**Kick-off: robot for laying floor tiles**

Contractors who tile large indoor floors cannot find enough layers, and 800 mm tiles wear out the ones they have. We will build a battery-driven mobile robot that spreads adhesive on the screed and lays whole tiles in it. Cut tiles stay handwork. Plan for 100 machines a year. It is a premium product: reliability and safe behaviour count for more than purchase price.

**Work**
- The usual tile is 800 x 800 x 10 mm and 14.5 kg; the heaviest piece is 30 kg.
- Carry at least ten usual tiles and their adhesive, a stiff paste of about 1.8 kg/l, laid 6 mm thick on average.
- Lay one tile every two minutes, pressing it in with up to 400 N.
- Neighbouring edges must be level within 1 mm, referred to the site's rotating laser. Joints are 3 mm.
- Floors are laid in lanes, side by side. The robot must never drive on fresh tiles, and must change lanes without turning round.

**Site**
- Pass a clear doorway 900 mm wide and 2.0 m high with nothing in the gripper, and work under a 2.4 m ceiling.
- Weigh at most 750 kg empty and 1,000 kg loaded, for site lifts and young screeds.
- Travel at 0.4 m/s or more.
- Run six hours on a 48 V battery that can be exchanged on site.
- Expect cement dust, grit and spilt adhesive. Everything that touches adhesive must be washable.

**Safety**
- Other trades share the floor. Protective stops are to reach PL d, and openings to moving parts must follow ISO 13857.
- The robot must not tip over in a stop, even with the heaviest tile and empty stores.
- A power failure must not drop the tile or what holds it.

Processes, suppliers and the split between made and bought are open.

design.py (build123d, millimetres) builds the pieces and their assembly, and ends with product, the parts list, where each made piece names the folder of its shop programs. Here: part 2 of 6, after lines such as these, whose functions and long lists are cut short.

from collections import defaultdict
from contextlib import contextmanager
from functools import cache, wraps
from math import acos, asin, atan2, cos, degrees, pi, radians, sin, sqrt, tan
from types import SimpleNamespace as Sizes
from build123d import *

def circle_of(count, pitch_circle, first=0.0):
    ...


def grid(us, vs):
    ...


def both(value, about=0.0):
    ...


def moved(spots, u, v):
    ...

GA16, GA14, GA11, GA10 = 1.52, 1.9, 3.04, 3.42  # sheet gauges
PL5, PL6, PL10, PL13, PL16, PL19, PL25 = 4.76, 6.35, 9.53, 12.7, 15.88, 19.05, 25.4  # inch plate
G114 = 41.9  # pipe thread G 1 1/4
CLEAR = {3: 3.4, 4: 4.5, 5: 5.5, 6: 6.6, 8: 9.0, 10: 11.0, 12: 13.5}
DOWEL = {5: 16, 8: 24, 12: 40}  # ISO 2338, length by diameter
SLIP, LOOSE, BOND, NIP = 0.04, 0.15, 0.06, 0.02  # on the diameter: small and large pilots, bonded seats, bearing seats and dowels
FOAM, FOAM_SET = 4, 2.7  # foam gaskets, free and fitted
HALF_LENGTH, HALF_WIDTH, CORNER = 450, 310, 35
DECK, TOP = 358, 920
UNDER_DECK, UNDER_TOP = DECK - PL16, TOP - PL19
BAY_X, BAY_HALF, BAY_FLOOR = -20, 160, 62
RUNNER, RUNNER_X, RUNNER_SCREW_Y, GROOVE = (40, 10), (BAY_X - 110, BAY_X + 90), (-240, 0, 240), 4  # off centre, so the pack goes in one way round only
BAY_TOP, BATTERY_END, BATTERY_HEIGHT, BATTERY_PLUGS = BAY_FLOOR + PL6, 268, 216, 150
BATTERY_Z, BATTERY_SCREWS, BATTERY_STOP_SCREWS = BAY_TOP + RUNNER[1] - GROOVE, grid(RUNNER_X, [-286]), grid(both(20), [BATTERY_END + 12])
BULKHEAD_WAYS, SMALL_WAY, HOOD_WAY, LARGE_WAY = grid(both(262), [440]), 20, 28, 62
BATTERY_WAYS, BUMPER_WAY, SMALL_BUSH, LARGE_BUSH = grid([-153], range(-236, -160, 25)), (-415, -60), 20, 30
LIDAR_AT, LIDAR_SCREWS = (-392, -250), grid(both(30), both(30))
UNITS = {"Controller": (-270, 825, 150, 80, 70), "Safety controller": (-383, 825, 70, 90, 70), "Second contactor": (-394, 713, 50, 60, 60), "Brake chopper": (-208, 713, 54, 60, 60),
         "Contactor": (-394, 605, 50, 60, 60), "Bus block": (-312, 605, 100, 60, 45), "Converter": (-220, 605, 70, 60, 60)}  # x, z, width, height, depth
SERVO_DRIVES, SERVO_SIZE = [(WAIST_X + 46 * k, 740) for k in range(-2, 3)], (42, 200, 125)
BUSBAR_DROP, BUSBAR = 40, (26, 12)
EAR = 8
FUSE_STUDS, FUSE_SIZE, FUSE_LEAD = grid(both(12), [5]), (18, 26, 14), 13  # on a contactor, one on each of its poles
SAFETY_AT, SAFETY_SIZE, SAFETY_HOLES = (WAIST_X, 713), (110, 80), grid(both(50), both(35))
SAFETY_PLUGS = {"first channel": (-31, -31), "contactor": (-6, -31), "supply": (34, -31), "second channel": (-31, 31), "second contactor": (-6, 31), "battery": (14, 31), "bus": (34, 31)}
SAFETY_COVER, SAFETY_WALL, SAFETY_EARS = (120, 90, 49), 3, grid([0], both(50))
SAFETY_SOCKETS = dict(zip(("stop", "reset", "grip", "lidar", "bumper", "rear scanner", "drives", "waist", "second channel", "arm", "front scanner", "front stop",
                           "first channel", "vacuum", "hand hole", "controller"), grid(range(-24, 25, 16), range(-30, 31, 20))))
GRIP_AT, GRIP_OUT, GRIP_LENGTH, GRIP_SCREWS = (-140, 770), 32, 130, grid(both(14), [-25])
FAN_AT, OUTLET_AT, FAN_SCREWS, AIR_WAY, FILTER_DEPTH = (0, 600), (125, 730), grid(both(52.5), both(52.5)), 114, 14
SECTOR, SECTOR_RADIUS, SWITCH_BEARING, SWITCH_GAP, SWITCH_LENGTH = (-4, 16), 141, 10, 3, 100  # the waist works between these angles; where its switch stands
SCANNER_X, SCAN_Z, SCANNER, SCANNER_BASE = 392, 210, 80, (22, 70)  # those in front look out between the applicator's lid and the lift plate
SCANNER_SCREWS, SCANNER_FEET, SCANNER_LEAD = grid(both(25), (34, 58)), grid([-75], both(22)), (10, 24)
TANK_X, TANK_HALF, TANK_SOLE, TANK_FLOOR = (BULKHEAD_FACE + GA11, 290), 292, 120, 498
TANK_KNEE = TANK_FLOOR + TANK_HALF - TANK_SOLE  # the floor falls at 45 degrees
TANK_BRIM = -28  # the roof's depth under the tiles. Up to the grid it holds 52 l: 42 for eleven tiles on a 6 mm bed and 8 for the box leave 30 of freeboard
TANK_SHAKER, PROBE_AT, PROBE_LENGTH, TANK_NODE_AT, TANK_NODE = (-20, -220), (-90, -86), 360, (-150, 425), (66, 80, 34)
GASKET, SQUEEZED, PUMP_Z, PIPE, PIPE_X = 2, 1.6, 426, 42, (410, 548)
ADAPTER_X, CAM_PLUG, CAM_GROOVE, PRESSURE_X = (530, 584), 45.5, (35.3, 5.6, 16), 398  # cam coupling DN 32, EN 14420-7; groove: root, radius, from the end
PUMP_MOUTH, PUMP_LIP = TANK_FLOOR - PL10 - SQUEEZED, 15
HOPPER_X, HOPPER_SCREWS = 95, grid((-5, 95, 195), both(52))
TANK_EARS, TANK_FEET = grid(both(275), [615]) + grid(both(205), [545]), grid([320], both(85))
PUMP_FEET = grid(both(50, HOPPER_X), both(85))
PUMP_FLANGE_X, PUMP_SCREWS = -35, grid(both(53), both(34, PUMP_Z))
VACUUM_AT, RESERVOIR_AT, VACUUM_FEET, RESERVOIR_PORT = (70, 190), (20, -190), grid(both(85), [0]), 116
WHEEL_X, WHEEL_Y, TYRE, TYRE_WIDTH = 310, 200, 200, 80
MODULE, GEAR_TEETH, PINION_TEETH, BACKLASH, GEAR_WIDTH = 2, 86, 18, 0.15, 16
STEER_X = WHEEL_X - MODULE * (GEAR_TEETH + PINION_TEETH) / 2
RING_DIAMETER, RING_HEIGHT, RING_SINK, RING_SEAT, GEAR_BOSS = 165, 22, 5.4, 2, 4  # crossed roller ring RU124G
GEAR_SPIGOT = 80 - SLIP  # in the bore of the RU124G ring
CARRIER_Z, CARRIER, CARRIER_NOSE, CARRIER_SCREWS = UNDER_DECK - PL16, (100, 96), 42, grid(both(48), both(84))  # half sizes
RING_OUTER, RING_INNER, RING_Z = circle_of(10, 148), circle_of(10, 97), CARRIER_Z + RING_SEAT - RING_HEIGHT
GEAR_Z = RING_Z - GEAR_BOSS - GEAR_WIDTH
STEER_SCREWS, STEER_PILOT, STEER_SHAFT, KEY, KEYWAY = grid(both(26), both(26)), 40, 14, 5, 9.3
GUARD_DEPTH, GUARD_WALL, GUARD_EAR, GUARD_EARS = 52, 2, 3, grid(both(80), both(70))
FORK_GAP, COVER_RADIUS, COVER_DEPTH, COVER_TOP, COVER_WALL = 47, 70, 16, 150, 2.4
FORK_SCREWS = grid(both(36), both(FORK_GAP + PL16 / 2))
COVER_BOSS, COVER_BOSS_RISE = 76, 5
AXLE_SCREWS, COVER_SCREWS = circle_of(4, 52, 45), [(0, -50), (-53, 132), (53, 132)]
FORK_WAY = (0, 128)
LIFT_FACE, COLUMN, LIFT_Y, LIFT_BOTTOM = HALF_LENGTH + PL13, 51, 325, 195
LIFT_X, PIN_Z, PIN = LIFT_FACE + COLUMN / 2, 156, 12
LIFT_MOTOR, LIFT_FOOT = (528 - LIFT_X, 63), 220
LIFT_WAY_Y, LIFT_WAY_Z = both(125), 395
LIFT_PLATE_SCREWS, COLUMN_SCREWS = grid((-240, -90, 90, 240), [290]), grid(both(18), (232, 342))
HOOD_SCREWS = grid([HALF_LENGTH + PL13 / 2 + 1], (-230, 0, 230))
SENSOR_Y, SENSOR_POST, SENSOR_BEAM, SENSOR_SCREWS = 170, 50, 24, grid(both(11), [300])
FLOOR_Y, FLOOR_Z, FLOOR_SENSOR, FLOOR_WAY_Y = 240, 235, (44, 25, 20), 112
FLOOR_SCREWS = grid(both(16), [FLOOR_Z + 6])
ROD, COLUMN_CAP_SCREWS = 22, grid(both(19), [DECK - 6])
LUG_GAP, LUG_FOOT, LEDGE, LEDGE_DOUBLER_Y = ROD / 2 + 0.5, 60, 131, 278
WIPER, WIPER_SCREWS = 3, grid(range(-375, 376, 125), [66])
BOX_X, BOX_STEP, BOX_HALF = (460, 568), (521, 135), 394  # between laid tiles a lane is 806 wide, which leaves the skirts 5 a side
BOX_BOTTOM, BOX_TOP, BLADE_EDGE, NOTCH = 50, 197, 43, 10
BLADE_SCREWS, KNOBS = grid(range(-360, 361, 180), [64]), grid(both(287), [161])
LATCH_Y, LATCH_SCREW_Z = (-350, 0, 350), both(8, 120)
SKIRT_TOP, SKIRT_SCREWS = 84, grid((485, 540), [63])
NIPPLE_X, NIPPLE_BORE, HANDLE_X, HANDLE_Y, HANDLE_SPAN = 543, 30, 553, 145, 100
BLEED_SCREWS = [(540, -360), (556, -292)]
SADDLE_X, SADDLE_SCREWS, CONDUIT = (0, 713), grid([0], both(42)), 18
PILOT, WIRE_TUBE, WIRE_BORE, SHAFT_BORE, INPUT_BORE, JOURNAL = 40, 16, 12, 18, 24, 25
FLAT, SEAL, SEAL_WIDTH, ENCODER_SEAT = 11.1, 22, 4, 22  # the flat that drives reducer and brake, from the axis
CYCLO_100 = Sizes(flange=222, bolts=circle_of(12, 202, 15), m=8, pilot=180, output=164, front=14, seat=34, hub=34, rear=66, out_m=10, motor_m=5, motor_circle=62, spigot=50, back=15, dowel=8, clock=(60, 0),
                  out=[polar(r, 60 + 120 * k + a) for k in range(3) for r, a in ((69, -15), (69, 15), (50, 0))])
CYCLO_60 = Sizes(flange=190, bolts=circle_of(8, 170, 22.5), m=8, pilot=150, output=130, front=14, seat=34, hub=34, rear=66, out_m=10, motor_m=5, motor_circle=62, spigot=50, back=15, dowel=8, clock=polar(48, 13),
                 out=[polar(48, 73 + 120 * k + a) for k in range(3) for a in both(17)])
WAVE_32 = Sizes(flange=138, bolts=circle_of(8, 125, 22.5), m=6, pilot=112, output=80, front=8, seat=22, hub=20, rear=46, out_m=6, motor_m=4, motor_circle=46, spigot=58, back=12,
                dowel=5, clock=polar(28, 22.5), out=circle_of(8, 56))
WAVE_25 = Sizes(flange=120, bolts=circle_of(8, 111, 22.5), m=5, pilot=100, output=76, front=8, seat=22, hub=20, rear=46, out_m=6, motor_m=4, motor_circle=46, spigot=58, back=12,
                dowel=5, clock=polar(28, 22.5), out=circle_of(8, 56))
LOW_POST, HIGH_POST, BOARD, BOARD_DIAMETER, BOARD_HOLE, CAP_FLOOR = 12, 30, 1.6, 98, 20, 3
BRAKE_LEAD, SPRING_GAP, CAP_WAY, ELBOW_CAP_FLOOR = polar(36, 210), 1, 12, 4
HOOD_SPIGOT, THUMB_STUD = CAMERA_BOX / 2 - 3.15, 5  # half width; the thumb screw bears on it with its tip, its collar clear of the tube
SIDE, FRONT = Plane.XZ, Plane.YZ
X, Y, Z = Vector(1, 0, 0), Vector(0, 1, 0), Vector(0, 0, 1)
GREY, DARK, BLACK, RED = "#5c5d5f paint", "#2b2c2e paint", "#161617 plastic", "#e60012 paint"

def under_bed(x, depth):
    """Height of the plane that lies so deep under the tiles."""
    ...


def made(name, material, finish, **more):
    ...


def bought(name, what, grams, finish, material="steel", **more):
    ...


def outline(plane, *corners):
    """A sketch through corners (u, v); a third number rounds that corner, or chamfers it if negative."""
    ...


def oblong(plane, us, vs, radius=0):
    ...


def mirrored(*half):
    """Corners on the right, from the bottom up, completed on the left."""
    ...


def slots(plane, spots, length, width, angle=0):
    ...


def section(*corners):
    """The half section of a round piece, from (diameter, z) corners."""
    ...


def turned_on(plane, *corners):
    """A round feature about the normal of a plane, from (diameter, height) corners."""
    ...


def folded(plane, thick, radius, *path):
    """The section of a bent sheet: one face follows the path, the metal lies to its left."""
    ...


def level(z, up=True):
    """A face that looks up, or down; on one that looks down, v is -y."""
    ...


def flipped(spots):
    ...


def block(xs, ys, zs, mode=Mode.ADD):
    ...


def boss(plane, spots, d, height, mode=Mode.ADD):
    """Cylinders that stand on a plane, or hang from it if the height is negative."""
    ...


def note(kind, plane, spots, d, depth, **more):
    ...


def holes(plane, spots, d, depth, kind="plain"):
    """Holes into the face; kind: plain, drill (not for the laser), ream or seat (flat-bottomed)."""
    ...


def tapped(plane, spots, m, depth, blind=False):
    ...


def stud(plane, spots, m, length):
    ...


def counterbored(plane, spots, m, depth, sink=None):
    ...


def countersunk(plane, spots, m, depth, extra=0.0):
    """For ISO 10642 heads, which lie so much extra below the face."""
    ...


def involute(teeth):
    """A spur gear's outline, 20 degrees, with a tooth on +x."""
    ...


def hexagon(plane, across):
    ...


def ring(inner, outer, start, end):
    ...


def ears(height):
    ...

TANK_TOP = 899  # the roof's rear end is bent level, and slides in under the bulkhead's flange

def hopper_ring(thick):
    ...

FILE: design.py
@made("Tank back", "stainless steel 304", "stainless steel")
def make_tank_back():
    with BuildPart() as back:
        extrude(outline(Plane.XY, *mirrored((TANK_SOLE + 48, TANK_FLOOR - 8, 10), (TANK_HALF + 4, TANK_KNEE - 52, 10), (TANK_HALF + 4, TANK_TOP + 1))), GA11)
        holes(level(GA11), TANK_EARS, 7.5, GA11)
    return back.part


@made("Tank front", "stainless steel 304", "stainless steel")
def make_tank_front():
    with BuildPart() as end:
        front, brim = TANK_X[1], under_bed(TANK_X[1], TANK_BRIM + 6)
        extrude(folded(SIDE, GA11, 4, (front, brim), (front, DECK), (front + 45, DECK)), TANK_HALF + 8, both=True)
        shape = outline(FRONT.offset(front), *mirrored((58, TANK_FLOOR - 18, 10), (58, DECK), (104, DECK), (104, TANK_FLOOR - 30), (TANK_SOLE + 14 + brim - TANK_FLOOR, brim)))
        extrude(shape, 45, mode=Mode.INTERSECT)
        holes(level(DECK + GA11), TANK_FEET, 10, GA11)
    return end.part


@made("Tank gasket", "rubber EPDM", "black rubber")
def make_tank_gasket():
    with BuildPart() as gasket:
        hopper_ring(GASKET)
        holes(level(GASKET), moved(HOPPER_SCREWS, -HOPPER_X, 0), CLEAR[8], GASKET)
    return gasket.part


PUMP = "open-hopper progressive cavity pump, 10 l/min at 200 rpm, 10 bar, with a stator that is changed from the front"
PUMP_DRIVE = "geared servo motor with hollow shaft, 48 V 750 W, 15:1"


@bought("Pump", PUMP, 21000, "#3d5a80 paint", "cast iron")
def make_pump():
    with BuildPart() as pump:
        mouth, axis = PUMP_MOUTH, [(0, PUMP_Z)]
        block(both(130, HOPPER_X), both(42), (DECK + 12, mouth))
        block(both(130, HOPPER_X), both(66), (mouth - PUMP_LIP, mouth))
        for x in (PUMP_FEET[0][0], PUMP_FEET[-1][0]):
            block(both(18, x), both(102), (DECK, DECK + 12))
        block((PUMP_FLANGE_X, PUMP_FLANGE_X + 10), both(62), both(46, PUMP_Z))
        boss(FRONT.offset(225), axis, 80, 165)  # rubber stator in its tube
        boss(FRONT.offset(390), axis, 62, 45)  # outlet
        boss(level(PUMP_Z), [(PRESSURE_X, 0)], 26, 42)
        tapped(level(PUMP_Z + 42), [(PRESSURE_X, 0)], 18, 28)
        block(both(110, HOPPER_X), both(35), (PUMP_Z, mouth), Mode.SUBTRACT)
        boss(FRONT.offset(-15), axis, 70, 220, Mode.SUBTRACT)
        boss(FRONT.offset(PUMP_FLANGE_X), axis, 25.1, 20, Mode.SUBTRACT)
        boss(FRONT.offset(-30), axis, 36, 10.4, Mode.SUBTRACT)
        boss(FRONT.offset(205), axis, PIPE - 6, 230, Mode.SUBTRACT)
        tapped(FRONT.offset(435), axis, PIPE, 26)
        holes(FRONT.offset(PUMP_FLANGE_X + 10), PUMP_SCREWS, CLEAR[8], 10)
        holes(level(DECK + 12), PUMP_FEET, CLEAR[10], 12)
        holes(level(mouth), HOPPER_SCREWS, 10, PUMP_LIP)
    return pump.part


@bought("Pump rotor", PUMP, 2500, "stainless steel")
def make_pump_rotor():
    with BuildPart() as rotor:
        revolve(section((0, -100), (25, -100, -1), (25, -29.8), (35, -29.8), (35, -19.8), (25, -19.8), (25, 215), (32, 225), (32, 385), (0, 385)), Axis.Z)
        for k in range(6):  # feed paddles
            with Locations(Pos(0, 0, 10 + 34 * k) * Rot(0, 0, 120 * k) * Pos(19, 0, 0) * Rot(25, 0, 0)):
                Box(22, 28, 3)
        block((0, 15.5), both(4), (-95, -45))  # key DIN 6885
    return rotor.part


@bought("Pump motor", PUMP_DRIVE, 8000, DARK, "aluminium")
def make_pump_motor():
    with BuildPart() as motor:
        face = FRONT.offset(PUMP_FLANGE_X)
        extrude(oblong(face, both(62), both(48, PUMP_Z), 8), -83)
        boss(SIDE.offset(-62), [(-78, PUMP_Z)], 80, -126)
        boss(face, [(0, PUMP_Z)], 40.1, -70, Mode.SUBTRACT)
        boss(face.offset(-30), [(0, PUMP_Z)], 61, -14.4, Mode.SUBTRACT)
        tapped(face, PUMP_SCREWS, 8, 14)
    return motor.part


@bought("Pump shaft", PUMP_DRIVE, 550, "steel")
def make_pump_shaft():
    with BuildPart() as shaft:
        revolve(section((25 + SLIP, -104), (40, -104), (40, -79.2), (60, -79.2), (60, -65.2), (40, -65.2), (40, -37), (25 + SLIP, -37, -1)), Axis.Z)
        block((0, 15.8), both(4.02), (-104, -37), Mode.SUBTRACT)
    return shaft.part


@made("Outlet pipe", "stainless steel 304", DARK)
def make_outlet_pipe():
    with BuildPart() as pipe:
        length = PIPE_X[1] - PIPE_X[0]
        revolve(section((PIPE - 6, 0), (PIPE, 0, -1.2), (PIPE, length - 26), (G114, length - 24), (G114, length, -1.6), (PIPE - 6, length)), Axis.Z)
        note("stud", level(0, False), [(0, 0)], PIPE, 27)  # M42 x 1.5 with thread sealant
        note("stud", level(length), [(0, 0)], G114, 20)  # G 1 1/4 with thread sealant
    return pipe.part


@bought("Pressure sensor", "flush pressure transmitter M18 x 1 with sealing ring, 16 bar, 24 V 1 W", 140, "stainless steel")
def make_pressure_sensor():
    """It stops the pump over 8 bar, and when it runs dry; the drive's torque limit is the second guard."""
    with BuildPart() as sensor:
        extrude(hexagon(Plane.XY, 22), 10)
        boss(level(10), [(0, 0)], 20, 34)
        stud(Plane.XY, [(0, 0)], 18, 23)
    return sensor.part


COUPLER = "cam-lock DN 32, 10 bar: adapter G 1 1/4, and hose elbow with two clamp levers and a crimp sleeve"


@bought("Cam adapter", COUPLER, 260, "#2b2c2e paint", "stainless steel 316")
def make_cam_adapter():
    with BuildPart() as adapter:
        (start, end), (root, radius, back) = ADAPTER_X, CAM_GROOVE
        extrude(hexagon(Plane.XY.offset(start), 50), 22)
        revolve(section((0, start), (CAM_PLUG, start), (CAM_PLUG, end, -1.5), (0, end)), Axis.Z)
        with Locations((0, 0, end - back)):
            Torus(root / 2 + radius, radius, mode=Mode.SUBTRACT)
        holes(level(end), [(0, 0)], 28, end - start)
        tapped(level(start, False), [(0, 0)], G114, PIPE_X[1] - start + 1)
    return adapter.part


HOSE_OUT, HOSE, CAM_X = Plane((612, 0, PUMP_Z), Y, (-0.62, 0, -0.78)), 28, ADAPTER_X[1] - CAM_GROOVE[2]


@bought("Hose elbow", COUPLER, 480, "#161617 anodised aluminium", "aluminium")
def make_hose_elbow():
    """Two levers clamp it onto its face gasket; the sleeve of its tail is crimped onto the hose, 28 x 22."""
    with BuildPart() as elbow:
        axis, middle, floor, (root, radius, _) = [(0, PUMP_Z)], HOSE_OUT.origin, ADAPTER_X[1], CAM_GROOVE
        boss(FRONT.offset(floor - 29), axis, 56, 35)
        boss(FRONT.offset(floor), axis, 44, middle.X - floor)
        with Locations(middle):
            Sphere(25)
        boss(HOSE_OUT, [(0, 0)], HOSE + 7, 48)  # the crimp sleeve
        boss(FRONT.offset(floor), axis, CAM_PLUG + 0.2, -29, Mode.SUBTRACT)
        boss(FRONT.offset(floor), axis, 28, middle.X - floor + 10, Mode.SUBTRACT)
        boss(HOSE_OUT, [(0, 0)], 22, 48, Mode.SUBTRACT)
        boss(HOSE_OUT.offset(22), [(0, 0)], HOSE + 0.2, 26, Mode.SUBTRACT)
        for side in (-1, 1):
            cams = Plane((CAM_X, 0, PUMP_Z - side * 5), X, (0, 0, side))
            boss(cams, [(0, root / 2 + radius)], 2 * radius, 10)
            extrude(outline(cams, (-radius, root / 2 + radius), (radius, root / 2 + radius), (radius, 29), (46, 29, 2), (46, 34, 2), (-radius, 36, 4)), 10)
    return elbow.part


def vacuum_foot():
    block(both(97), both(30), (0, 6))
    holes(level(6), VACUUM_FEET, CLEAR[6], 6)


@bought("Vacuum pump", "twin-head diaphragm vacuum pump 24 V 90 W, 60 l/min, with filter and water trap", 4200, "aluminium", "aluminium")
def make_vacuum_pump():
    with BuildPart() as pump:
        vacuum_foot()
        boss(FRONT.offset(-40), [(0, 44)], 76, 80)
        for x in both(54):
            block(both(16, x), both(40), (6, 112))
    return pump.part


@bought("Reservoir", "vacuum reservoir 1 l with check valve", 1300, "#b9bcc0 paint")
def make_reservoir():
    with BuildPart() as tank:
        boss(FRONT.offset(-72), [(0, 58)], 100, 144)
        fillet(tank.edges().filter_by(GeomType.CIRCLE), 25)
        block(both(40), both(20), (6, 16))
        vacuum_foot()
        boss(level(RESERVOIR_PORT), [(0, 0)], 26, -16)
        tapped(level(RESERVOIR_PORT), [(0, 0)], 18, 15)
    return tank.part


@bought("Vacuum switch", "safety vacuum switch M18 x 1 with sealing ring, PL d, two OSSD outputs, 24 V 1 W", 130, "stainless steel")
def make_vacuum_switch():
    """No check valve lies between reservoir and cups: while it reads no vacuum, the arm holds no tile."""
    with BuildPart() as switch:
        extrude(hexagon(Plane.XY, 24), 10)
        boss(level(10), [(0, 0)], 22, 30)
        stud(Plane.XY, [(0, 0)], 18, 12)
    return switch.part


# ======================================================================== electrics
def electric_unit(width, height, depth, fins=0, below=False, sockets=()):
    """A cased unit with an ear above and below, and a strip of sockets in the front or below, or round ones."""
    with BuildPart() as unit:
        block(both(width / 2), both(height / 2), (0, depth))
        block(both(12), both(height / 2 + 2 * EAR), (0, 4))
        holes(level(4), ears(height), CLEAR[5], 4)
        for k in range(fins):
            block(both(1.5, (k - (fins - 1) / 2) * width / (fins + 1)), (0, height / 2), (depth - 8, depth), Mode.SUBTRACT)
        if sockets:
            holes(level(depth), sockets, 12, 6)
        else:
            strip = ((-height / 2, 6 - height / 2), (12, depth - 4)) if below else ((8 - height / 2, 20 - height / 2), (depth - 6, depth))
            block(both(width / 2 - 4), *strip, Mode.SUBTRACT)
    return unit.part


@bought("Controller", "fanless motion and vision computer 24 V 60 W with CAN, Ethernet, WLAN and fused outlets", 2600, DARK, "aluminium")
def make_controller():
    return electric_unit(*UNITS["Controller"][2:], fins=15)


@bought("Contactor", "DC contactor 48 V 200 A with mirror contact, coil 24 V", 550, BLACK, "PA6")
def make_contactor():
    case = electric_unit(*UNITS["Contactor"][2:])
    with BuildPart() as contactor:
        add(case)
        tapped(level(UNITS["Contactor"][4]), FUSE_STUDS, 5, 10)
    return contactor.part


def terminal_fuse():
    """Screwed straight onto a contactor's pole, so that no thin lead is left without a fuse."""
    with BuildPart() as fuse:
        width, length, height = FUSE_SIZE
        extrude(oblong(Plane.XY, both(width / 2), both(length / 2, FUSE_LEAD / 2), 3), height)
        holes(level(height), [(0, 0)], CLEAR[5], height)
    return fuse.part


@bought("Charge fuse", "terminal fuse 50 A, 58 V DC, breaks 2 kA, with cover", 30, "#d01010 plastic", "PA6")
def make_charge_fuse():
    return terminal_fuse()


@bought("Precharge fuse", "terminal fuse holder with a slow 1 A fuse, 125 V DC, breaks 10 kA", 20, "#9a9a9a plastic", "PA6")
def make_precharge_fuse():
    return terminal_fuse()


@bought("Safety controller", "safety controller PL e, IP67, 24 V 5 W, sixteen M12 sockets, with test pulses, OSSD and 8k2 edge inputs, monitored reset, contactor feedback and delayed outputs", 600, "#e0b400 plastic", "PA6")
def make_safety_controller():
    return electric_unit(*UNITS["Safety controller"][2:], sockets=list(SAFETY_SOCKETS.values()))


@bought("Tank node", "I/O module 24 V, IP67, with CAN, two 4 to 20 mA inputs and a 3 A output", 220, BLACK, "PA6")
def make_tank_node():
    return electric_unit(*TANK_NODE)


@bought("Brake chopper", "brake chopper 48 V with its resistor, clamps at 58 V, 2 kW for 1 s", 400, "aluminium", "aluminium")
def make_brake_chopper():
    return electric_unit(*UNITS["Brake chopper"][2:], fins=5)


@bought("Bus block", "fused distribution block 48 V 200 A, two poles, with terminals for CAN, torque-off and the shoulder's switch", 600, "#9a9a9a plastic", "PA6")
def make_bus_block():
    return electric_unit(*UNITS["Bus block"][2:])


@bought("Converter", "DC/DC converter 48 V to 24 V 480 W with five fused outlets", 900, "aluminium", "aluminium")
def make_converter():
    return electric_unit(*UNITS["Converter"][2:], fins=6)


@bought("Servo drive", "multi-axis servo drive 48 V, 3 x 20 A, 45 A peak, with 25 A input fuse, encoder inputs, brake outputs, two-channel STO and safely limited speed", 1400, "#2f3f55 paint", "aluminium")
def make_servo_drive():
    case = electric_unit(*SERVO_SIZE, fins=3, below=True)
    with BuildPart() as drive:
        add(case)
        tapped(level(SERVO_SIZE[2]), grid(both(9), [-BUSBAR_DROP]), 5, 10)  # plus and minus
    return drive.part


BUSBAR_SCREWS = [(u - x, z - BUSBAR_DROP) for x, z in SERVO_DRIVES for u in both(9)]


@bought("Busbar", "insulated two-pole DC link busbar for five drives, 48 V 100 A", 350, "#c8641a plastic", "copper")
def make_busbar():
    with BuildPart() as bar:
        (first, z), (last, _) = SERVO_DRIVES[0], SERVO_DRIVES[-1]
        block((18 - first, -18 - last), both(BUSBAR[0] / 2, z - BUSBAR_DROP), (0, BUSBAR[1]))
        holes(level(BUSBAR[1]), BUSBAR_SCREWS, CLEAR[5], BUSBAR[1])
    return bar.part


@bought("Battery", "lithium-ion battery pack 48 V 180 Ah with BMS, thermistor and 150 A fuse", 70000, "#26303a paint")
def make_battery():
    with BuildPart() as pack:
        block(both(150), both(BATTERY_END), (0, BATTERY_HEIGHT))
        fillet(pack.edges().filter_by(Axis.Y), 8)
        for side in (-1, 1):  # grips
            block(both(60), (side * (BATTERY_END - 20), side * BATTERY_END), (150, 185), Mode.SUBTRACT)
        block((-150, -90), (-BATTERY_END, -148), (BATTERY_PLUGS, BATTERY_HEIGHT), Mode.SUBTRACT)  # its plugs stand here, behind the right door
        for x in RUNNER_X:  # a groove for each runner, and a lug over it
            block(both(RUNNER[0] / 2 + 0.4, x - BAY_X), both(BATTERY_END), (0, GROOVE), Mode.SUBTRACT)
            block(both(RUNNER[0] / 2, x - BAY_X), (-BATTERY_END - 30, -BATTERY_END), (GROOVE, GROOVE + 4))
        holes(level(GROOVE + 4), moved(BATTERY_SCREWS, -BAY_X, 0), 7.5, 4)
    return pack.part


@made("Safety board", "FR4", "green")
def make_safety_board():
    with BuildPart() as board:
        extrude(oblong(Plane.XY, both(SAFETY_SIZE[0] / 2), both(SAFETY_SIZE[1] / 2)), BOARD)
        holes(level(BOARD), SAFETY_HOLES, 3.2, BOARD)
    return board.part


def safety_outline(plane, inset):
    length, width, _ = SAFETY_COVER
    return oblong(plane, both(length / 2 - inset), both(width / 2 - inset), 5 - inset)


@made("Safety cover", "ASA", "#9a9a9a plastic")
def make_safety_cover():
    """Shuts the varnished board in. Its two posts stand on the plate, and set how far the gasket is squeezed."""
    with BuildPart() as cover:
        top = SAFETY_COVER[2]
        extrude(safety_outline(level(FOAM_SET), 0), top - FOAM_SET)
        boss(level(FOAM_SET), SAFETY_EARS, 14, top - FOAM_SET)
        boss(Plane.XY, SAFETY_EARS, 9.5, FOAM_SET)
        extrude(safety_outline(Plane.XY, SAFETY_WALL), top - SAFETY_WALL, mode=Mode.SUBTRACT)
        holes(level(top), SAFETY_EARS, CLEAR[5], top)
        holes(level(top), SAFETY_PLUGS.values(), CAP_WAY, SAFETY_WALL)
    return cover.part


@made("Safety gasket", "foam", "black rubber")
def make_safety_gasket():
    with BuildPart() as gasket:
        extrude(safety_outline(Plane.XY, 0), FOAM)
        extrude(safety_outline(Plane.XY, SAFETY_WALL + 1.5), FOAM, mode=Mode.SUBTRACT)
    return gasket.part


def panel_button(head):
    with BuildPart() as button:
        revolve(section((0, 0), (30, 0), (30, 8), *head), Axis.Z)
        stud(Plane.XY, [(0, 0)], 22, 14)
        boss(level(-14), [(0, 0)], 19, -26)
    return button.part


@bought("Stop button", "emergency stop button 22 mm, two NC contacts, 24 V 3 A", 70, "#d01010 plastic", "PA6")
def make_stop_button():
    return panel_button([(20, 8), (20, 16), (40, 16), (40, 26, 6), (0, 26)])


@bought("Main switch", "key switch 22 mm, wakes the battery's BMS, 48 V 2 A", 70, BLACK, "PA6")
def make_main_switch():
    return panel_button([(22, 8), (20, 22), (0, 22)])


@bought("Reset button", "push button 22 mm, one NO contact, 24 V 3 A", 40, "#1f57b5 plastic", "PA6")
def make_reset_button():
    return panel_button([(22, 8), (22, 12, 1), (0, 12)])


@bought("Grip socket", "panel socket 22 mm with its plug, IP67, four poles, 24 V 3 A", 50, BLACK, "PA6")
def make_grip_socket():
    return panel_button([(22, 8), (20, 30, 2), (0, 30)])


@bought("Enabling grip", "three-position enabling grip, two channels, 24 V 1 A, IP66, on 3 m of coiled lead", 280, "#e0b400 plastic", "PA6")
def make_enabling_grip():
    """On only when half pressed: let go or clenched, it stops the robot."""
    with BuildPart() as grip:
        revolve(section((0, -GRIP_LENGTH), (16, -GRIP_LENGTH), (20, -110), (34, -104, 4), (34, 0), (46, 0), (46, 30, 6), (0, 30)), Axis.Z)
        block((-22, 0), both(8), (-80, -20))
    return grip.part


@bought("Grip holder", "wall holder for a 34 mm grip", 70, "stainless steel", "stainless steel 304")
def make_grip_holder():
    with BuildPart() as holder:
        extrude(folded(SIDE, 2, 2, (0, -40), (0, 0), (-GRIP_OUT - 26, 0)), 25, both=True)
        holes(Plane.XY, [(-GRIP_OUT, 0)], 35, 2)
        block((-GRIP_OUT - 26, -GRIP_OUT), both(9), (-2, 0), Mode.SUBTRACT)
        holes(FRONT, GRIP_SCREWS, CLEAR[5], 2)
    return holder.part


@bought("Charge socket", "panel socket M25 with cap and 50 A fuse, two poles, 48 V 40 A, for the charger", 90, BLACK, "PA6")
def make_charge_socket():
    with BuildPart() as socket:
        revolve(section((0, 0), (36, 0), (36, 4), (31, 4), (31, 20, 2), (0, 20)), Axis.Z)
        stud(Plane.XY, [(0, 0)], 25, 14)
        boss(level(-14), [(0, 0)], 21, -16)
    return socket.part


@bought("Antenna", "WLAN antenna 2.4 and 5 GHz for steel panels, IP67, stud M18 x 1, with 1 m of coaxial lead and RP-SMA plug", 90, BLACK, "ASA")
def make_antenna():
    """Stands outside the steel body, and links the controller to the operator's tablet."""
    with BuildPart() as antenna:
        revolve(section((0, 0), (49, 0), (46, 29, 10), (0, 29)), Axis.Z)
        stud(Plane.XY, [(0, 0)], 18, 12)
    return antenna.part


@bought("Sector switch", "inductive safety switch M18 x 1, PL d, two OSSD outputs, 5 mm, 24 V 1 W", 110, "nickel", "brass")
def make_sector_switch():
    with BuildPart() as switch:
        boss(Plane.XY, [(0, 0)], 16.5, -8)
        stud(level(-8), [(0, 0)], 18, SWITCH_LENGTH - 8)
    return switch.part


def panel_nut(m):
    with BuildPart() as nut:
        extrude(hexagon(Plane.XY, m + 5), 6)
        tapped(level(6), [(0, 0)], m, 6)
    return nut.part


@bought("Button nut", "panel nut M22 x 1", 6, BLACK, "PA6")
def make_button_nut():
    return panel_nut(22)


@bought("Gland nut", "lock nut M25 x 1.5", 6, BLACK, "PA6")
def make_gland_nut():
    return panel_nut(25)


@bought("Switch nut", "lock nut M18 x 1", 8, "nickel", "brass")
def make_switch_nut():
    return panel_nut(18)


@bought("Fan", "fan 120 x 25 with finger guard, 24 V 4 W", 160, BLACK, "PA6")
def make_fan():
    with BuildPart() as fan:
        extrude(oblong(Plane.XY, both(60), both(60), 6), 25)
        boss(Plane.XY, [(0, 0)], AIR_WAY, 25, Mode.SUBTRACT)
        boss(level(2), [(0, 0)], 44, 23)
        with Locations((0, 0, 23)), PolarLocations(39, 4):
            Box(40, 5, 4)
        with Locations(*[Rot(0, 0, 360 * k / 7) * Pos(37, 0, 11) * Rot(35, 0, 0) for k in range(7)]):
            Box(36, 22, 1.5)
        with BuildSketch(level(23)):
            for radius in (49, 40, 31):
                Circle(radius)
                Circle(radius - 2, mode=Mode.SUBTRACT)
        extrude(amount=2)
        tapped(level(0, False), FAN_SCREWS, 4, 12)
    return fan.part


@bought("Air filter", "louvred filter for a 120 mm fan, IP54, with sealing lip and a G3 mat that slides out", 90, "#3a3b3d plastic", "ABS")
def make_air_filter():
    """The fan blows in through one and keeps the tower under pressure; the air leaves through the other."""
    with BuildPart() as louvre:
        extrude(oblong(Plane.XY, both(63), both(63), 6), FILTER_DEPTH)
        extrude(oblong(Plane.XY, both(47), both(56), 2), FILTER_DEPTH, mode=Mode.SUBTRACT)
        with Locations(*[Location((0, v, FILTER_DEPTH - 4), (-40, 0, 0)) for v in range(-50, 51, 10)]):
            Box(96, 1.5, 8)
        holes(level(FILTER_DEPTH), FAN_SCREWS, CLEAR[4], FILTER_DEPTH)
    return louvre.part


@bought("Scanner", "safety laser scanner 270 degrees, PL d, fields of 3 m that can be switched, two OSSD outputs and a link for a guest, IP65, 24 V 6 W", 800, BLACK, "aluminium")
def make_scanner():
    """Hangs head down, and scans in z = 0."""
    with BuildPart() as scanner:
        neck, top = SCANNER_BASE
        extrude(oblong(level(neck), both(SCANNER / 2), both(SCANNER / 2), 6), top - neck)
        revolve(section((0, -25), (66, -25, 3), (66, -15), (58, -15), (70, neck), (0, neck)), Axis.Z)
        tapped(Plane((-SCANNER / 2, 0, 0), -Y, -X), SCANNER_SCREWS, 5, 10)
    return scanner.part


@made("Scanner bracket", "mild steel S235", DARK)
def make_scanner_bracket():
    with BuildPart() as bracket:
        back, top = -SCANNER / 2, UNDER_DECK - SCAN_Z
        extrude(folded(SIDE, PL5, 5, (back, SCANNER_BASE[0]), (back, top), (back - 50, top)), 36, both=True)
        holes(FRONT.offset(back), SCANNER_SCREWS, CLEAR[5], PL5)
        holes(level(top), SCANNER_FEET, 7.5, PL5)
    return bracket.part


@bought("Lidar", "safety lidar 270 degrees, two OSSD outputs, 24 V 8 W", 1100, BLACK, "aluminium")
def make_lidar():
    with BuildPart() as lidar:
        extrude(oblong(Plane.XY, both(54), both(52), 22), 36)
        extrude(oblong(level(36), both(50), both(48), 24), 20)
        chamfer(lidar.edges().group_by(Axis.Z)[-1], 5)
        revolve(section((0, 56), (68, 56), (58, 108), (82, 110), (86, 122, 3), (0, 122)), Axis.Z)
        tapped(level(0, False), LIDAR_SCREWS, 6, 14)
    return lidar.part

@bought("Gland", "conduit gland M25 x 1.5 for 18 mm conduit", 22, BLACK, "PA6")
def make_gland():
    with BuildPart() as gland:
        extrude(hexagon(Plane.XY, 29), 6)
        revolve(section((0, 6), (28, 6), (28, 22, 4), (0, 22)), Axis.Z)
        stud(Plane.XY, [(0, 0)], 25, 9)
        holes(level(22), [(0, 0)], CONDUIT + 1, 31)
    return gland.part


# ======================================================================== wheel module
RING = "crossed roller bearing RU124G, 80 x 165 x 22, sealed"
STEERING = "planetary servo gearmotor 48 V 200 W, 40:1, with absolute safety encoder"
HUB_DRIVE = "drive wheel 200 x 80 with bonded polyurethane tread and geared hub motor 48 V 400 W, 40:1, with brake, hand release and safety encoder"


@made("Wheel carrier", "mild steel S235", GREY)
def make_wheel_carrier():
    """Holds the ring and the steering motor, whose seats are cut in one set-up, so the mesh owes nothing to the weldment."""
    with BuildPart() as carrier:
        (length, width), motor, top = CARRIER, STEER_X - WHEEL_X, level(PL16)
        half = [(motor - CARRIER_NOSE, CARRIER_NOSE, 6), (-length, CARRIER_NOSE, 6), (-length, width, 12), (length, width, 12)]
        extrude(outline(Plane.XY, *[(u, -v, r) for u, v, r in half], *half[::-1]), PL16)
        holes(top, [(0, 0)], 120, PL16)
        boss(Plane.XY, [(0, 0)], RING_DIAMETER + BOND, RING_SEAT, Mode.SUBTRACT)
        tapped(level(RING_SEAT, False), RING_OUTER, 5, 10, blind=True)
        holes(level(0, False), [(motor, 0)], STEER_PILOT + SLIP, PL16, "seat")
        tapped(top, moved(STEER_SCREWS, motor, 0), 5, PL16)
        tapped(top, GUARD_EARS, 4, PL16)
        tapped(top, CARRIER_SCREWS, 10, PL16)
    return carrier.part


@bought("Ring outer", RING, 1600, "steel")
def make_ring_outer():
    with BuildPart() as ring:
        revolve(section((124, 0), (RING_DIAMETER, 0, -0.6), (RING_DIAMETER, RING_HEIGHT, -0.6), (124, RING_HEIGHT), (117.2, 18), (117.2, 15), (125.2, 11), (117.2, 7), (117.2, 4)), Axis.Z)
        counterbored(level(0, False), RING_OUTER, 5, RING_HEIGHT, RING_SINK)
    return ring.part


@bought("Ring inner", RING, 1000, "steel")
def make_ring_inner():
    with BuildPart() as ring:
        revolve(section((80, 0, -0.6), (117, 0), (117, 7), (125, 11), (117, 15), (117, RING_HEIGHT), (80, RING_HEIGHT, -0.6)), Axis.Z)
        counterbored(level(RING_HEIGHT), RING_INNER, 5, RING_HEIGHT, RING_SINK)
    return ring.part


@made("Steering gear", "steel C45", "blackened steel")
def make_steering_gear():
    with BuildPart() as gear:
        tip, seat = MODULE * (GEAR_TEETH + 2), GEAR_WIDTH + GEAR_BOSS
        revolve(section((44, 0, -1), (tip, 0), (tip, GEAR_WIDTH), (110, GEAR_WIDTH, 0.8), (110, seat), (GEAR_SPIGOT, seat), (GEAR_SPIGOT, seat + 5, -1), (44, seat + 5, -1)), Axis.Z)
        extrude(involute(GEAR_TEETH), seat + 5, mode=Mode.INTERSECT)
        tapped(level(seat), RING_INNER, 5, 11, blind=True)
        countersunk(level(GEAR_WIDTH), FORK_SCREWS, 8, GEAR_WIDTH, 0.2)
    return gear.part


@made("Steering pinion", "steel C45", "blackened steel")
def make_steering_pinion():
    with BuildPart() as pinion:
        tip, width = STEER_PILOT - 0.4, GEAR_WIDTH + 2  # topped to pass the motor's pilot hole, and chamfered to find the mesh
        revolve(section((STEER_SHAFT, 0, -0.5), (tip, 0, -1), (tip, width), (STEER_SHAFT, width, -0.5)), Axis.Z)
        extrude(involute(PINION_TEETH), width, mode=Mode.INTERSECT)
        block((0, KEYWAY), both(KEY / 2), (0, width), Mode.SUBTRACT)  # keyway DIN 6885
    return pinion.part


@bought("Steering motor", STEERING, 3150, DARK, "aluminium")
def make_steering_motor():
    with BuildPart() as motor:
        extrude(oblong(Plane.XY, both(33), both(33), 5), 8)
        revolve(section((0, -5), (STEER_PILOT, -5, -0.5), (STEER_PILOT, 8), (60, 8), (60, 72), (56, 72), (56, 78), (60, 78), (60, 150), (54, 150), (54, 170, 3), (0, 170)), Axis.Z)
        revolve(section((0, -5), (17.1, -5), (17.1, 20), (26, 20), (26, 30.2), (0, 30.2)), Axis.Z, mode=Mode.SUBTRACT)
        holes(level(8), STEER_SCREWS, CLEAR[5], 8)
    return motor.part


@bought("Steering shaft", STEERING, 140, "steel")
def make_steering_shaft():
    with BuildPart() as shaft:
        end = GEAR_Z - 0.5 - UNDER_DECK
        shoulder = end + GEAR_WIDTH + 1.5
        revolve(section((0, end), (STEER_SHAFT - NIP, end, -0.5), (STEER_SHAFT - NIP, shoulder), (17, shoulder), (17, 20.1), (25, 20.1), (25, 30.1), (0, 30.1)), Axis.Z)
        block((0, STEER_SHAFT / 2 + 2), both(KEY / 2 - 0.02), (end + 1, shoulder - 1))
        tapped(level(end, False), [(0, 0)], 5, 12)
    return shaft.part


@bought("End washer", "shaft end washer 18 x 5.3 x 2", 4, "zinc steel")
def make_end_washer():
    return ring(5.3, 18, -2, 0)


def guard_body(inset):
    """A tub round gear and pinion, with its mouth on z = 0."""
    with BuildPart() as body:
        lobe, centres = 24.8 - inset, WHEEL_X - STEER_X
        with BuildSketch() as shape:
            Circle(95 - inset)
            with Locations((-centres / 2, 0)):
                SlotCenterToCenter(centres, 2 * lobe)
            fillet([v for v in shape.vertices() if -95 < v.X < -80], 6 + inset)
        extrude(amount=GUARD_DEPTH - inset, taper=1.5)
        fillet(body.edges().group_by(Axis.Z)[-1], 3 - inset)
    return body.part


@made("Gear guard", "ASA", BLACK)
def make_gear_guard():
    skin, room = guard_body(0), guard_body(GUARD_WALL)
    with BuildPart() as guard:
        add(skin)
        for u, v in GUARD_EARS:
            with BuildSketch():
                SlotCenterPoint((0.9 * u, 0.9 * v), (u, v), 14)
            extrude(amount=GUARD_EAR, taper=2)
        fillet([e for e in guard.edges().filter_by(GeomType.CIRCLE) if abs(e.center().Z - GUARD_EAR) < 0.01 and e.radius > 90], 1)
        add(room, mode=Mode.SUBTRACT)
        revolve(*turned_on(Plane.XY, (0, 0), (166, 0), (163, GUARD_DEPTH), (0, GUARD_DEPTH)), mode=Mode.SUBTRACT)  # the fork turns in here
        holes(level(GUARD_EAR), GUARD_EARS, CLEAR[4], GUARD_EAR)
    return guard.part


@made("Fork cheek", "mild steel S235", "#1d1d1e paint")
def make_fork_cheek():
    with BuildPart() as cheek:
        top = GEAR_Z - TYRE / 2
        with BuildSketch():
            Circle(COVER_RADIUS - 2)
            Polygon(*mirrored((COVER_RADIUS - 2, 0), (COVER_RADIUS - 2, COVER_TOP), (48, top - 20), (48, top)), align=None)
        extrude(amount=PL16)
        face = level(PL16)
        holes(face, [(0, 0)], 30.4, PL16)
        holes(face, [FORK_WAY], LARGE_BUSH, PL16)
        holes(face, AXLE_SCREWS, CLEAR[8], PL16, "drill")
        tapped(face, COVER_SCREWS, 4, PL16)
        tapped(Plane((0, top, PL16 / 2), X, Y), [(u, 0) for u, v in FORK_SCREWS if v > 0], 8, 16, blind=True)
    return cheek.part


def cover_outline(plane, inset):
    with BuildSketch(plane) as sketch:
        Circle(COVER_RADIUS - inset)
        Polygon(*mirrored((COVER_RADIUS - inset, 0), (COVER_RADIUS - inset, COVER_TOP - inset)), align=None)
        fillet(sketch.vertices().group_by(Axis.Y)[-1], 20 - inset)
    return sketch.sketch


def cover_body(inset):
    face, middle = COVER_DEPTH - inset, COVER_TOP - 2
    with BuildPart() as body:
        extrude(cover_outline(Plane.XY, inset), face, taper=2)
        fillet(body.edges().group_by(Axis.Z)[-1], 4.5 - inset)
        with BuildSketch(level(face)) as blister:  # a half round over the place where the cable comes through the cheek
            with Locations((0, middle)):
                Circle(COVER_BOSS / 2 - inset)
            Rectangle(COVER_BOSS, 2 * (middle - 8 - inset), mode=Mode.INTERSECT)
            fillet(blister.vertices(), 7 - inset)
        extrude(amount=COVER_BOSS_RISE, taper=5)
        fillet(body.edges().group_by(Axis.Z)[-1], 3.4 - inset)
        fillet(body.faces().filter_by(Plane.XY).sort_by(Axis.Z)[-2].inner_wires()[0].edges(), 1 + inset)
    return body.part


@made("Wheel cover", "ASA", "#2c2c2d plastic")
def make_wheel_cover():
    skin, room = cover_body(0), cover_body(COVER_WALL)
    with BuildPart() as cover:
        add(skin)
        add(room, mode=Mode.SUBTRACT)
        for spot in COVER_SCREWS:  # screw wells
            well = Plane((*spot, 0))
            revolve(*turned_on(well, (0, 0), (12, 0), (12.6, COVER_DEPTH - COVER_WALL, 1), (16, COVER_DEPTH - COVER_WALL), (16, COVER_DEPTH - 1), (0, COVER_DEPTH - 1)))
            revolve(*turned_on(well, (0, 0), (CLEAR[4], 0), (CLEAR[4], COVER_WALL), (8.6, COVER_WALL, 0.5), (9.2, COVER_DEPTH), (0, COVER_DEPTH)), mode=Mode.SUBTRACT)
    return cover.part


@bought("Hub motor", HUB_DRIVE, 7500, "steel")
def make_hub_motor():
    with BuildPart() as motor:
        half = [(30, FORK_GAP + 6, -1), (30, FORK_GAP), (70, FORK_GAP), (70, 34), (130, 34)]
        revolve(section((0, FORK_GAP + 6), *half, *[(c[0], -c[1], *c[2:]) for c in half[::-1]], (0, -FORK_GAP - 6)), Axis.Z)
        boss(level(FORK_GAP), [(0, 0)], 20, 25)  # angled cable outlet
        tapped(level(FORK_GAP), AXLE_SCREWS, 8, 15)
        tapped(level(-FORK_GAP, False), AXLE_SCREWS, 8, 15)
    return motor.part


@bought("Hub drum", HUB_DRIVE, 4500, DARK)
def make_hub_drum():
    with BuildPart() as drum:
        half = [(130.2, 34.1), (70.1, 34.1), (70.1, 42), (140, 42), (146, TYRE_WIDTH / 2), (160, TYRE_WIDTH / 2, -1)]
        revolve(section(*half, *[(c[0], -c[1], *c[2:]) for c in half[::-1]]), Axis.Z)
    return drum.part


@bought("Tyre", HUB_DRIVE, 1900, "#151515 rubber", "TPU")
def make_tyre():
    with BuildPart() as tyre:
        left, right = both(TYRE_WIDTH / 2)
        revolve(section((160, left), (TYRE, left, 9), (TYRE, right, 9), (160, right)), Axis.Z)
    return tyre.part


# ======================================================================== applicator
LIFT = "electric cylinder with ball screw, belt drive, brake and absolute encoder, 48 V 100 W, 1 kN, stroke 60"


@made("Lift plate", "aluminium 6061-T6", "#8b8c8e paint")
def make_lift_plate():
    with BuildPart() as plate:
        extrude(oblong(Plane.XY, both(LIFT_Y + COLUMN / 2), (LIFT_FOOT, DECK), 2), PL13)
        face = level(PL13)
        holes(face, LIFT_PLATE_SCREWS, CLEAR[10], PL13, "drill")
        tapped(face, [spot for side in (-1, 1) for spot in moved(COLUMN_SCREWS, side * LIFT_Y, 0) + moved(SENSOR_SCREWS, side * SENSOR_Y, 0)], 5, PL13)
        tapped(face, [spot for y in both(FLOOR_Y) for spot in moved(FLOOR_SCREWS, y, 0)], 4, PL13)
        holes(face, grid(both(FLOOR_WAY_Y), [FLOOR_Z]), SMALL_BUSH, PL13, "drill")
        tapped(Plane((0, DECK, 0), X, Y), [(y, HALF_LENGTH - x) for x, y in HOOD_SCREWS], 5, 11, blind=True)
    return plate.part


@made("Lift hood", "aluminium 5052-H32", "#8b8c8e paint")
def make_lift_hood():
    with BuildPart() as hood:
        nose = LIFT_FACE + COLUMN
        extrude(folded(SIDE, GA14, 2, (nose, DECK - 32), (nose, DECK + GA14), (HALF_LENGTH + 1, DECK + GA14)), LIFT_Y - COLUMN / 2 - 1, both=True)
        holes(level(DECK + GA14), HOOD_SCREWS, CLEAR[5], GA14)
        holes(level(DECK + GA14), grid([LIFT_X], LIFT_WAY_Y), HOOD_WAY, GA14)  # cable ways
    return hood.part


COLUMN_SIDES = {side: Plane((0, side * COLUMN / 2, 0), -side * X, side * Y) for side in (-1, 1)}


@bought("Lift cylinder", LIFT, 2200, "#606163 paint", "aluminium")
def make_lift_cylinder():
    with BuildPart() as column:
        extrude(oblong(level(LIFT_BOTTOM), both(COLUMN / 2), both(COLUMN / 2), 2), DECK - LIFT_BOTTOM)
        boss(level(LIFT_BOTTOM), [(0, 0)], ROD + 0.1, 14, Mode.SUBTRACT)
        boss(level(LIFT_BOTTOM + 14), [(0, 0)], ROD + 4.1, 116, Mode.SUBTRACT)
        counterbored(FRONT.offset(COLUMN / 2), COLUMN_SCREWS, 5, COLUMN, 6)
        for face in COLUMN_SIDES.values():  # the screws of its end cap
            tapped(face, COLUMN_CAP_SCREWS, 5, 10)
    return column.part


def lift_motor(side):
    """The belt case and the upright motor, on the side toward the middle of the robot."""
    with BuildPart() as motor:
        at = (LIFT_MOTOR[0], -side * LIFT_MOTOR[1])
        extrude(outline(level(221), (-20, -side * COLUMN / 2), (24, -side * COLUMN / 2), (at[0] + 20, at[1] + side * 18), (at[0] - 14, at[1] - side * 22), (-20, at[1] + side * 16)), 10)
        boss(level(221), [at], 56, 102)  # 21 over the lid, which lifts 16 to come off
        chamfer(motor.edges().group_by(Axis.Z)[-1], 2)
    return motor.part


@bought("Right lift motor", LIFT, 1100, BLACK, "aluminium")
def make_right_lift_motor():
    return lift_motor(-1)


@bought("Left lift motor", LIFT, 1100, BLACK, "aluminium")
def make_left_lift_motor():
    return lift_motor(1)


@bought("Lift rod", LIFT, 500, "chrome", "hardened shaft steel")
def make_lift_rod():
    """A comb that catches with 400 N bends it with 75 MPa; the wheels' whole 2.2 kN, with 410."""
    with BuildPart() as rod:
        revolve(section((0, 8), (ROD, 8), (ROD, 103.5), (ROD + 4, 103.5), (ROD + 4, 158.5), (0, 158.5)), Axis.Z)
        boss(FRONT.offset(-ROD / 2), [(0, 0)], 32, ROD)
        holes(FRONT.offset(ROD / 2), [(0, 0)], PIN + SLIP, ROD)
        tapped(SIDE.offset(16), [(0, 0)], 6, 11)
    return rod.part


@made("Sensor post", "aluminium 6061-T6", "#77787a paint")
def make_sensor_post():
    with BuildPart() as post:
        extrude(oblong(Plane.XY, both(20), (LIFT_FOOT, 318)), SENSOR_POST)
        holes(level(SENSOR_POST), SENSOR_SCREWS, CLEAR[5], SENSOR_POST, "drill")
    return post.part


@bought("Height sensor", "laser displacement sensor 24 V 2 W, 100 to 400 mm", 120, "#a9aaac paint", "aluminium")
def make_height_sensor():
    with BuildPart() as sensor:
        extrude(oblong(Plane.XY, both(30), (283, 317), 3), 34)
        counterbored(level(34), SENSOR_SCREWS, 5, 34, 4)
        boss(Plane((0, 283, SENSOR_BEAM), X, -Y), [(0, 0)], 12, -1, Mode.SUBTRACT)
    return sensor.part


@bought("Floor sensor", "laser displacement sensor 24 V 1 W, 120 to 280 mm, IP67", 85, BLACK, "aluminium")
def make_floor_sensor():
    """Looks at the bare screed just before the box comes over it; the lifts follow what it has seen."""
    with BuildPart() as sensor:
        width, height, depth = FLOOR_SENSOR
        extrude(oblong(Plane.XY, both(width / 2), both(height / 2, FLOOR_Z), 2), depth)
        holes(level(depth), FLOOR_SCREWS, CLEAR[4], depth)
        boss(Plane((0, FLOOR_Z - height / 2, depth / 2), X, -Y), [(0, 0)], 12, -1, Mode.SUBTRACT)
    return sensor.part


BOX_GREY, WIPER_FACE = "#7b7c7e paint", Plane((BOX_X[0] + 4, 0, 0), -Y, -X)


@made("Box front", "stainless steel 304", BOX_GREY)
def make_box_front():
    with BuildPart() as front:
        extrude(oblong(Plane.XY, both(BOX_HALF - PL5), (BLADE_EDGE + NOTCH + 2, BOX_TOP)), PL5)
        holes(level(PL5), BLADE_SCREWS, CLEAR[5], PL5)
        holes(level(PL5), KNOBS, CLEAR[6], PL5)
        tapped(level(PL5), grid(LATCH_Y, LATCH_SCREW_Z), 4, PL5)
    return front.part


@made("Box back", "stainless steel 304", BOX_GREY)
def make_box_back():
    with BuildPart() as back:
        rear, step = BOX_X[0] + 4, BOX_STEP[0] + 4
        extrude(folded(SIDE, GA11, 4, (step, BOX_TOP), (step, LEDGE), (rear, LEDGE), (rear, BOX_BOTTOM)), BOX_HALF - PL5, both=True)
        tapped(WIPER_FACE, WIPER_SCREWS, 4, GA11)
    return back.part


@made("Wiper", "rubber NBR", "black rubber")
def make_wiper():
    """Drags on the screed and shuts the box behind, so that adhesive leaves through the notches only."""
    with BuildPart() as wiper:
        extrude(oblong(Plane.XY, both(BOX_HALF - PL5 - 0.5), (BLADE_EDGE - 1, 76)), WIPER)
        holes(level(WIPER), WIPER_SCREWS, CLEAR[4], WIPER)
    return wiper.part


@made("Wiper strip", "stainless steel 304", "stainless steel")
def make_wiper_strip():
    with BuildPart() as strip:
        extrude(oblong(Plane.XY, both(BOX_HALF - 12), both(10, WIPER_SCREWS[0][1]), 2), GA11)
        holes(level(GA11), WIPER_SCREWS, 5, GA11)
    return strip.part


@made("Box end", "stainless steel 304", "#545557 paint")
def make_box_end():
    with BuildPart() as end:
        (rear, front), (step, ledge) = BOX_X, BOX_STEP
        extrude(outline(Plane.XY, (rear, BOX_BOTTOM), (front, BOX_BOTTOM), (front, BOX_TOP), (step, BOX_TOP), (step, ledge, 3), (rear, ledge, 3)), PL5)
        tapped(level(PL5), SKIRT_SCREWS, 4, PL5)
    return end.part


@made("Ledge doubler", "stainless steel 304", BOX_GREY)
def make_ledge_doubler():
    """Carries two lugs, and is welded all round, into the bend and to the end: the wheels' 2.2 kN on one end of the comb leave the box under 210 MPa."""
    with BuildPart() as doubler:
        length = BOX_HALF - PL5 - LEDGE_DOUBLER_Y
        extrude(oblong(Plane.XY, (LIFT_X - LUG_GAP - PL6 - 3, BOX_STEP[0]), both(length / 2), 2), PL6)
    return doubler.part


def box_lug():
    extrude(outline(Plane.XY, *mirrored((LUG_FOOT / 2, LEDGE + PL6 - PIN_Z), (20, 17, 12))), PL6)


@made("Pivot lug", "stainless steel 304", BOX_GREY)
def make_pivot_lug():
    with BuildPart() as lug:
        box_lug()
        holes(level(PL6), [(0, 0)], PIN + 0.1, PL6, "drill")
    return lug.part


@made("Slotted lug", "stainless steel 304", BOX_GREY)
def make_slotted_lug():
    with BuildPart() as lug:
        box_lug()
        extrude(slots(Plane.XY, [(0, 0)], PIN + 7, PIN + 0.3), PL6, mode=Mode.SUBTRACT)
    return lug.part


@made("Blade", "stainless steel 420", "stainless steel")
def make_blade():
    with BuildPart() as blade:
        extrude(oblong(Plane.XY, both(BOX_HALF - 9), (BLADE_EDGE, BOX_TOP - 18)), GA11)
        with BuildSketch():
            with Locations((0, BLADE_EDGE)), GridLocations(2 * NOTCH, 0, 38, 1):
                RectangleRounded(NOTCH, 2 * NOTCH, 1)
        extrude(amount=GA11, mode=Mode.SUBTRACT)
        holes(level(GA11), BLADE_SCREWS, 6, GA11)
        holes(level(GA11), KNOBS, 7, GA11)
    return blade.part


@made("Blade clamp", "stainless steel 304", "stainless steel")
def make_blade_clamp():
    with BuildPart() as clamp:
        (last, low), (knob, high) = BLADE_SCREWS[-1], KNOBS[-1]
        extrude(outline(Plane.XY, *mirrored((last + 10, low - 8, 3), (last + 10, low + 8, 3), (knob + 10, low + 8, 5), (knob + 10, high + 10, 5), (knob - 10, high + 10, 5), (knob - 10, low + 8, 5))), PL6)
        tapped(level(PL6), BLADE_SCREWS, 5, PL6)
        tapped(level(PL6), KNOBS, 6, PL6)
    return clamp.part


@made("Box skirt", "acetal (POM)", "#606062 plastic")
def make_box_skirt():
    with BuildPart() as skirt:
        extrude(oblong(Plane.XY, BOX_X, (BLADE_EDGE, SKIRT_TOP), 2), 4)
        holes(level(4), SKIRT_SCREWS, CLEAR[4], 4)
    return skirt.part


@made("Box lid", "stainless steel 304", BOX_GREY)
def make_box_lid():
    with BuildPart() as lid:
        rear = BOX_STEP[0] - 4
        extrude(oblong(Plane.XY, (rear + 9, BOX_X[1]), both(BOX_HALF), 2), GA11)
        extrude(folded(SIDE, GA11, 4, (rear + 10, GA11), (rear, GA11), (rear, -16)), BOX_HALF - PL5 - 1, both=True)  # the lip behind the box
        holes(level(GA11), [(NIPPLE_X, 0)], NIPPLE_BORE, GA11, "drill")
        holes(level(GA11), grid([LIFT_FACE + SENSOR_POST + SENSOR_BEAM], both(SENSOR_Y)), 9, GA11)  # vents, through which the two height sensors hold the adhesive's level under the lid
        holes(level(GA11), grid([HANDLE_X], both(HANDLE_SPAN / 2, -HANDLE_Y) + both(HANDLE_SPAN / 2, HANDLE_Y)), CLEAR[5], GA11)
        tapped(level(GA11), BLEED_SCREWS, 5, GA11)
    return lid.part


@made("Hose nipple", "stainless steel 304", "stainless steel")
def make_hose_nipple():
    with BuildPart() as nipple:
        revolve(section((NIPPLE_BORE, 0), (37, 0), (37, 54), (41, 56), (41, 70, -0.5), (36, 70, -0.5), (36, 64), (NIPPLE_BORE, 64)), Axis.Z)  # slides on the hose as the box is lifted
    return nipple.part


@bought("Hose seal", "wiper seal 28 x 36 x 6", 6, "black rubber", "rubber NBR")
def make_hose_seal():
    with BuildPart() as seal:
        revolve(section((31, 0), (36.2, 0, -0.4), (36.2, 6), (HOSE, 6), (HOSE, 4.5)), Axis.Z)
    return seal.part


@bought("Handle", "bow handle 100 mm with M5 brass bushes", 60, "#77787a plastic", "PA6")
def make_handle():
    with BuildPart() as handle:
        half = HANDLE_SPAN / 2
        extrude(outline(FRONT, (half + 7, 0), (half + 2, 34, 10), (-half - 2, 34, 10), (-half - 7, 0), (7 - half, 0), (10 - half, 25, 5), (half - 10, 25, 5), (half - 7, 0)), 7, both=True)
        tapped(level(0, False), grid([0], both(half)), 5, 10)
    return handle.part


@bought("Latch", "over-centre toggle clip 95 mm with spring claw", 70, "stainless steel")
def make_latch():
    with BuildPart() as latch:
        lid = BOX_TOP + GA11
        block((0, 2), both(13), (105, 150))
        extrude(outline(SIDE, (2, 140), (9, 140), (14, 150, 3), (14, 172, 3), (5, 180), (5, lid + 2.5, 2), (-6, lid + 2.5), (-6, lid), (1, lid), (1, 150), (2, 150)), 8, both=True)
        for y in both(11.5):  # the lever's two webs
            extrude(outline(SIDE.offset(y), (2, 126), (9, 126), (15, 150), (12, 166), (2, 166)), 1.5, both=True)
        with Locations(Pos(7, 0, sum(LATCH_SCREW_Z) / 2) * Rot(0, 90, 0)):  # its finger loop
            Torus(14, 1.4)
        boss(SIDE.offset(-13), [(8, 158)], 6, 26)
        holes(FRONT.offset(2), grid([0], LATCH_SCREW_Z), CLEAR[4], 2)
    return latch.part


@bought("Knob", "fluted knob 28 mm with M6 x 15 stud", 16, BLACK, "PA6")
def make_knob():
    with BuildPart() as knob:
        revolve(section((0, 0), (14, 0), (14, 8), (28, 11), (28, 22, 3), (0, 22)), Axis.Z)
        boss(level(8), circle_of(6, 34), 10, 14, Mode.SUBTRACT)
        stud(Plane.XY, [(0, 0)], 6, 15)
    return knob.part


@bought("Thumb screw", "knurled thumb screw M5 with high collar", 18, "#8b8c8e paint", "stainless steel 304")
def make_thumb_screw():
    with BuildPart() as screw:
        revolve(section((0, 0), (8, 0), (8, 19), (18, 19, -0.6), (18, 25, -0.6), (0, 25)), Axis.Z)
        stud(Plane.XY, [(0, 0)], 5, THUMB_STUD)
    return screw.part


# ======================================================================== arm drives
REDUCERS = {
    "Large reducer": (CYCLO_100, "hollow cycloidal reducer 1200 Nm, 161:1, with main bearing and lip seal", (8200, 5200, 500)),
    "Elbow reducer": (CYCLO_60, "hollow cycloidal reducer 700 Nm, 121:1, with main bearing and lip seal", (5300, 3200, 400)),
    "Wrist reducer": (WAVE_32, "strain wave reducer size 32, 120:1, 281 Nm mean, 459 Nm peak, with crossed roller bearing and lip seal", (1600, 700, 250)),
    "Tool reducer": (WAVE_25, "strain wave reducer size 25, 100:1, 140 Nm mean, 204 Nm peak, with crossed roller bearing and lip seal", (850, 480, 170)),
}


def reducer_part(name, role):
    _, what, grams = REDUCERS[name]
    k = ("case", "output", "input").index(role)
    return bought(f"{name} {role}", what, grams[k], "blackened steel" if role == "case" else "steel")


def rear_wall(size):
    return size.rear - size.back


def motor_screws(size):
    """They lie inside the stator's bore, and are reached once the rotor is drawn."""
    return circle_of(4, size.motor_circle, 45)


def flatted(start, end, mode, play=0.0):
    """The flat on a rotor shaft, or the one in a bore that takes it."""
    block((FLAT + play, INPUT_BORE / 2 + 0.3), both(5), (start, end), mode)


def reducer_case(size):
    """The fixed ring with its flange, pilot and motor face."""
    with BuildPart() as case:
        bore, race = size.output + 0.2, size.hub / 2
        revolve(section((bore, 3), (size.output + 16, 3, -1), (size.output + 16, size.front), (size.flange, size.front, -1), (size.flange, size.seat), (size.pilot - LOOSE, size.seat),
                        (size.pilot - LOOSE, size.rear, -1), (size.spigot, size.rear), (size.spigot, size.rear - 3.5), (38, size.rear - 3.5), (38, rear_wall(size)), (bore, rear_wall(size)),
                        (bore, race + 4), (bore + 8, race), (bore, race - 4)), Axis.Z)
        holes(level(size.front, False), size.bolts, CLEAR[size.m], size.seat - size.front)
        start = size.rear - 3.5 * (size.spigot > size.motor_circle)
        tapped(level(start), motor_screws(size), size.motor_m, start - rear_wall(size) - 1)
    return case.part


def reducer_output(size):
    with BuildPart() as output:
        race = size.hub / 2
        revolve(section((WIRE_TUBE + BOND, -4), (PILOT - SLIP, -4, -0.6), (PILOT - SLIP, 0), (size.output, 0, -0.6), (size.output, race - 4), (size.output + 8, race), (size.output, race + 4),
                        (size.output, size.hub), (WIRE_TUBE + BOND, size.hub)), Axis.Z)
        tapped(level(0, False), flipped(size.out), size.out_m, 2 * size.out_m + 2)
        holes(level(0, False), flipped([size.clock]), size.dowel + SLIP, DOWEL[size.dowel] / 2 + 1)
    return output.part


def reducer_input(size):
    """The wave generator, or the input gear."""
    with BuildPart() as cam:
        front, back = size.hub + 0.2, rear_wall(size) - 0.2
        seal, end = size.hub + 1 + SEAL_WIDTH, size.rear - 4
        revolve(section((19, front), (70, front), (70, back), (34, back), (34, end), (INPUT_BORE, end), (INPUT_BORE, seal), (SEAL, seal), (SEAL, size.hub + 1), (19, size.hub + 1)), Axis.Z)
        flatted(seal, end, Mode.ADD, NIP)
    return cam.part


@reducer_part("Large reducer", "case")
def make_large_reducer_case():
    return reducer_case(CYCLO_100)


@reducer_part("Large reducer", "output")
def make_large_reducer_output():
    return reducer_output(CYCLO_100)


@reducer_part("Large reducer", "input")
def make_large_reducer_input():
    return reducer_input(CYCLO_100)


@reducer_part("Elbow reducer", "case")
def make_elbow_reducer_case():
    return reducer_case(CYCLO_60)


@reducer_part("Elbow reducer", "output")
def make_elbow_reducer_output():
    return reducer_output(CYCLO_60)


@reducer_part("Elbow reducer", "input")
def make_elbow_reducer_input():
    return reducer_input(CYCLO_60)


@reducer_part("Wrist reducer", "case")
def make_wrist_reducer_case():
    return reducer_case(WAVE_32)


@reducer_part("Wrist reducer", "output")
def make_wrist_reducer_output():
    return reducer_output(WAVE_32)


@reducer_part("Wrist reducer", "input")
def make_wrist_reducer_input():
    return reducer_input(WAVE_32)


@reducer_part("Tool reducer", "case")
def make_tool_reducer_case():
    return reducer_case(WAVE_25)


@reducer_part("Tool reducer", "output")
def make_tool_reducer_output():
    return reducer_output(WAVE_25)


@reducer_part("Tool reducer", "input")
def make_tool_reducer_input():
    return reducer_input(WAVE_25)


def shield_screws(motor):
    return circle_of(4, (motor.d + motor.stator) / 2, 45)


def brake_face(motor):
    return motor.end + motor.shield


def board_level(motor):
    return brake_face(motor) + motor.brake + LOW_POST


def cap_level(motor):
    return board_level(motor) + BOARD + HIGH_POST
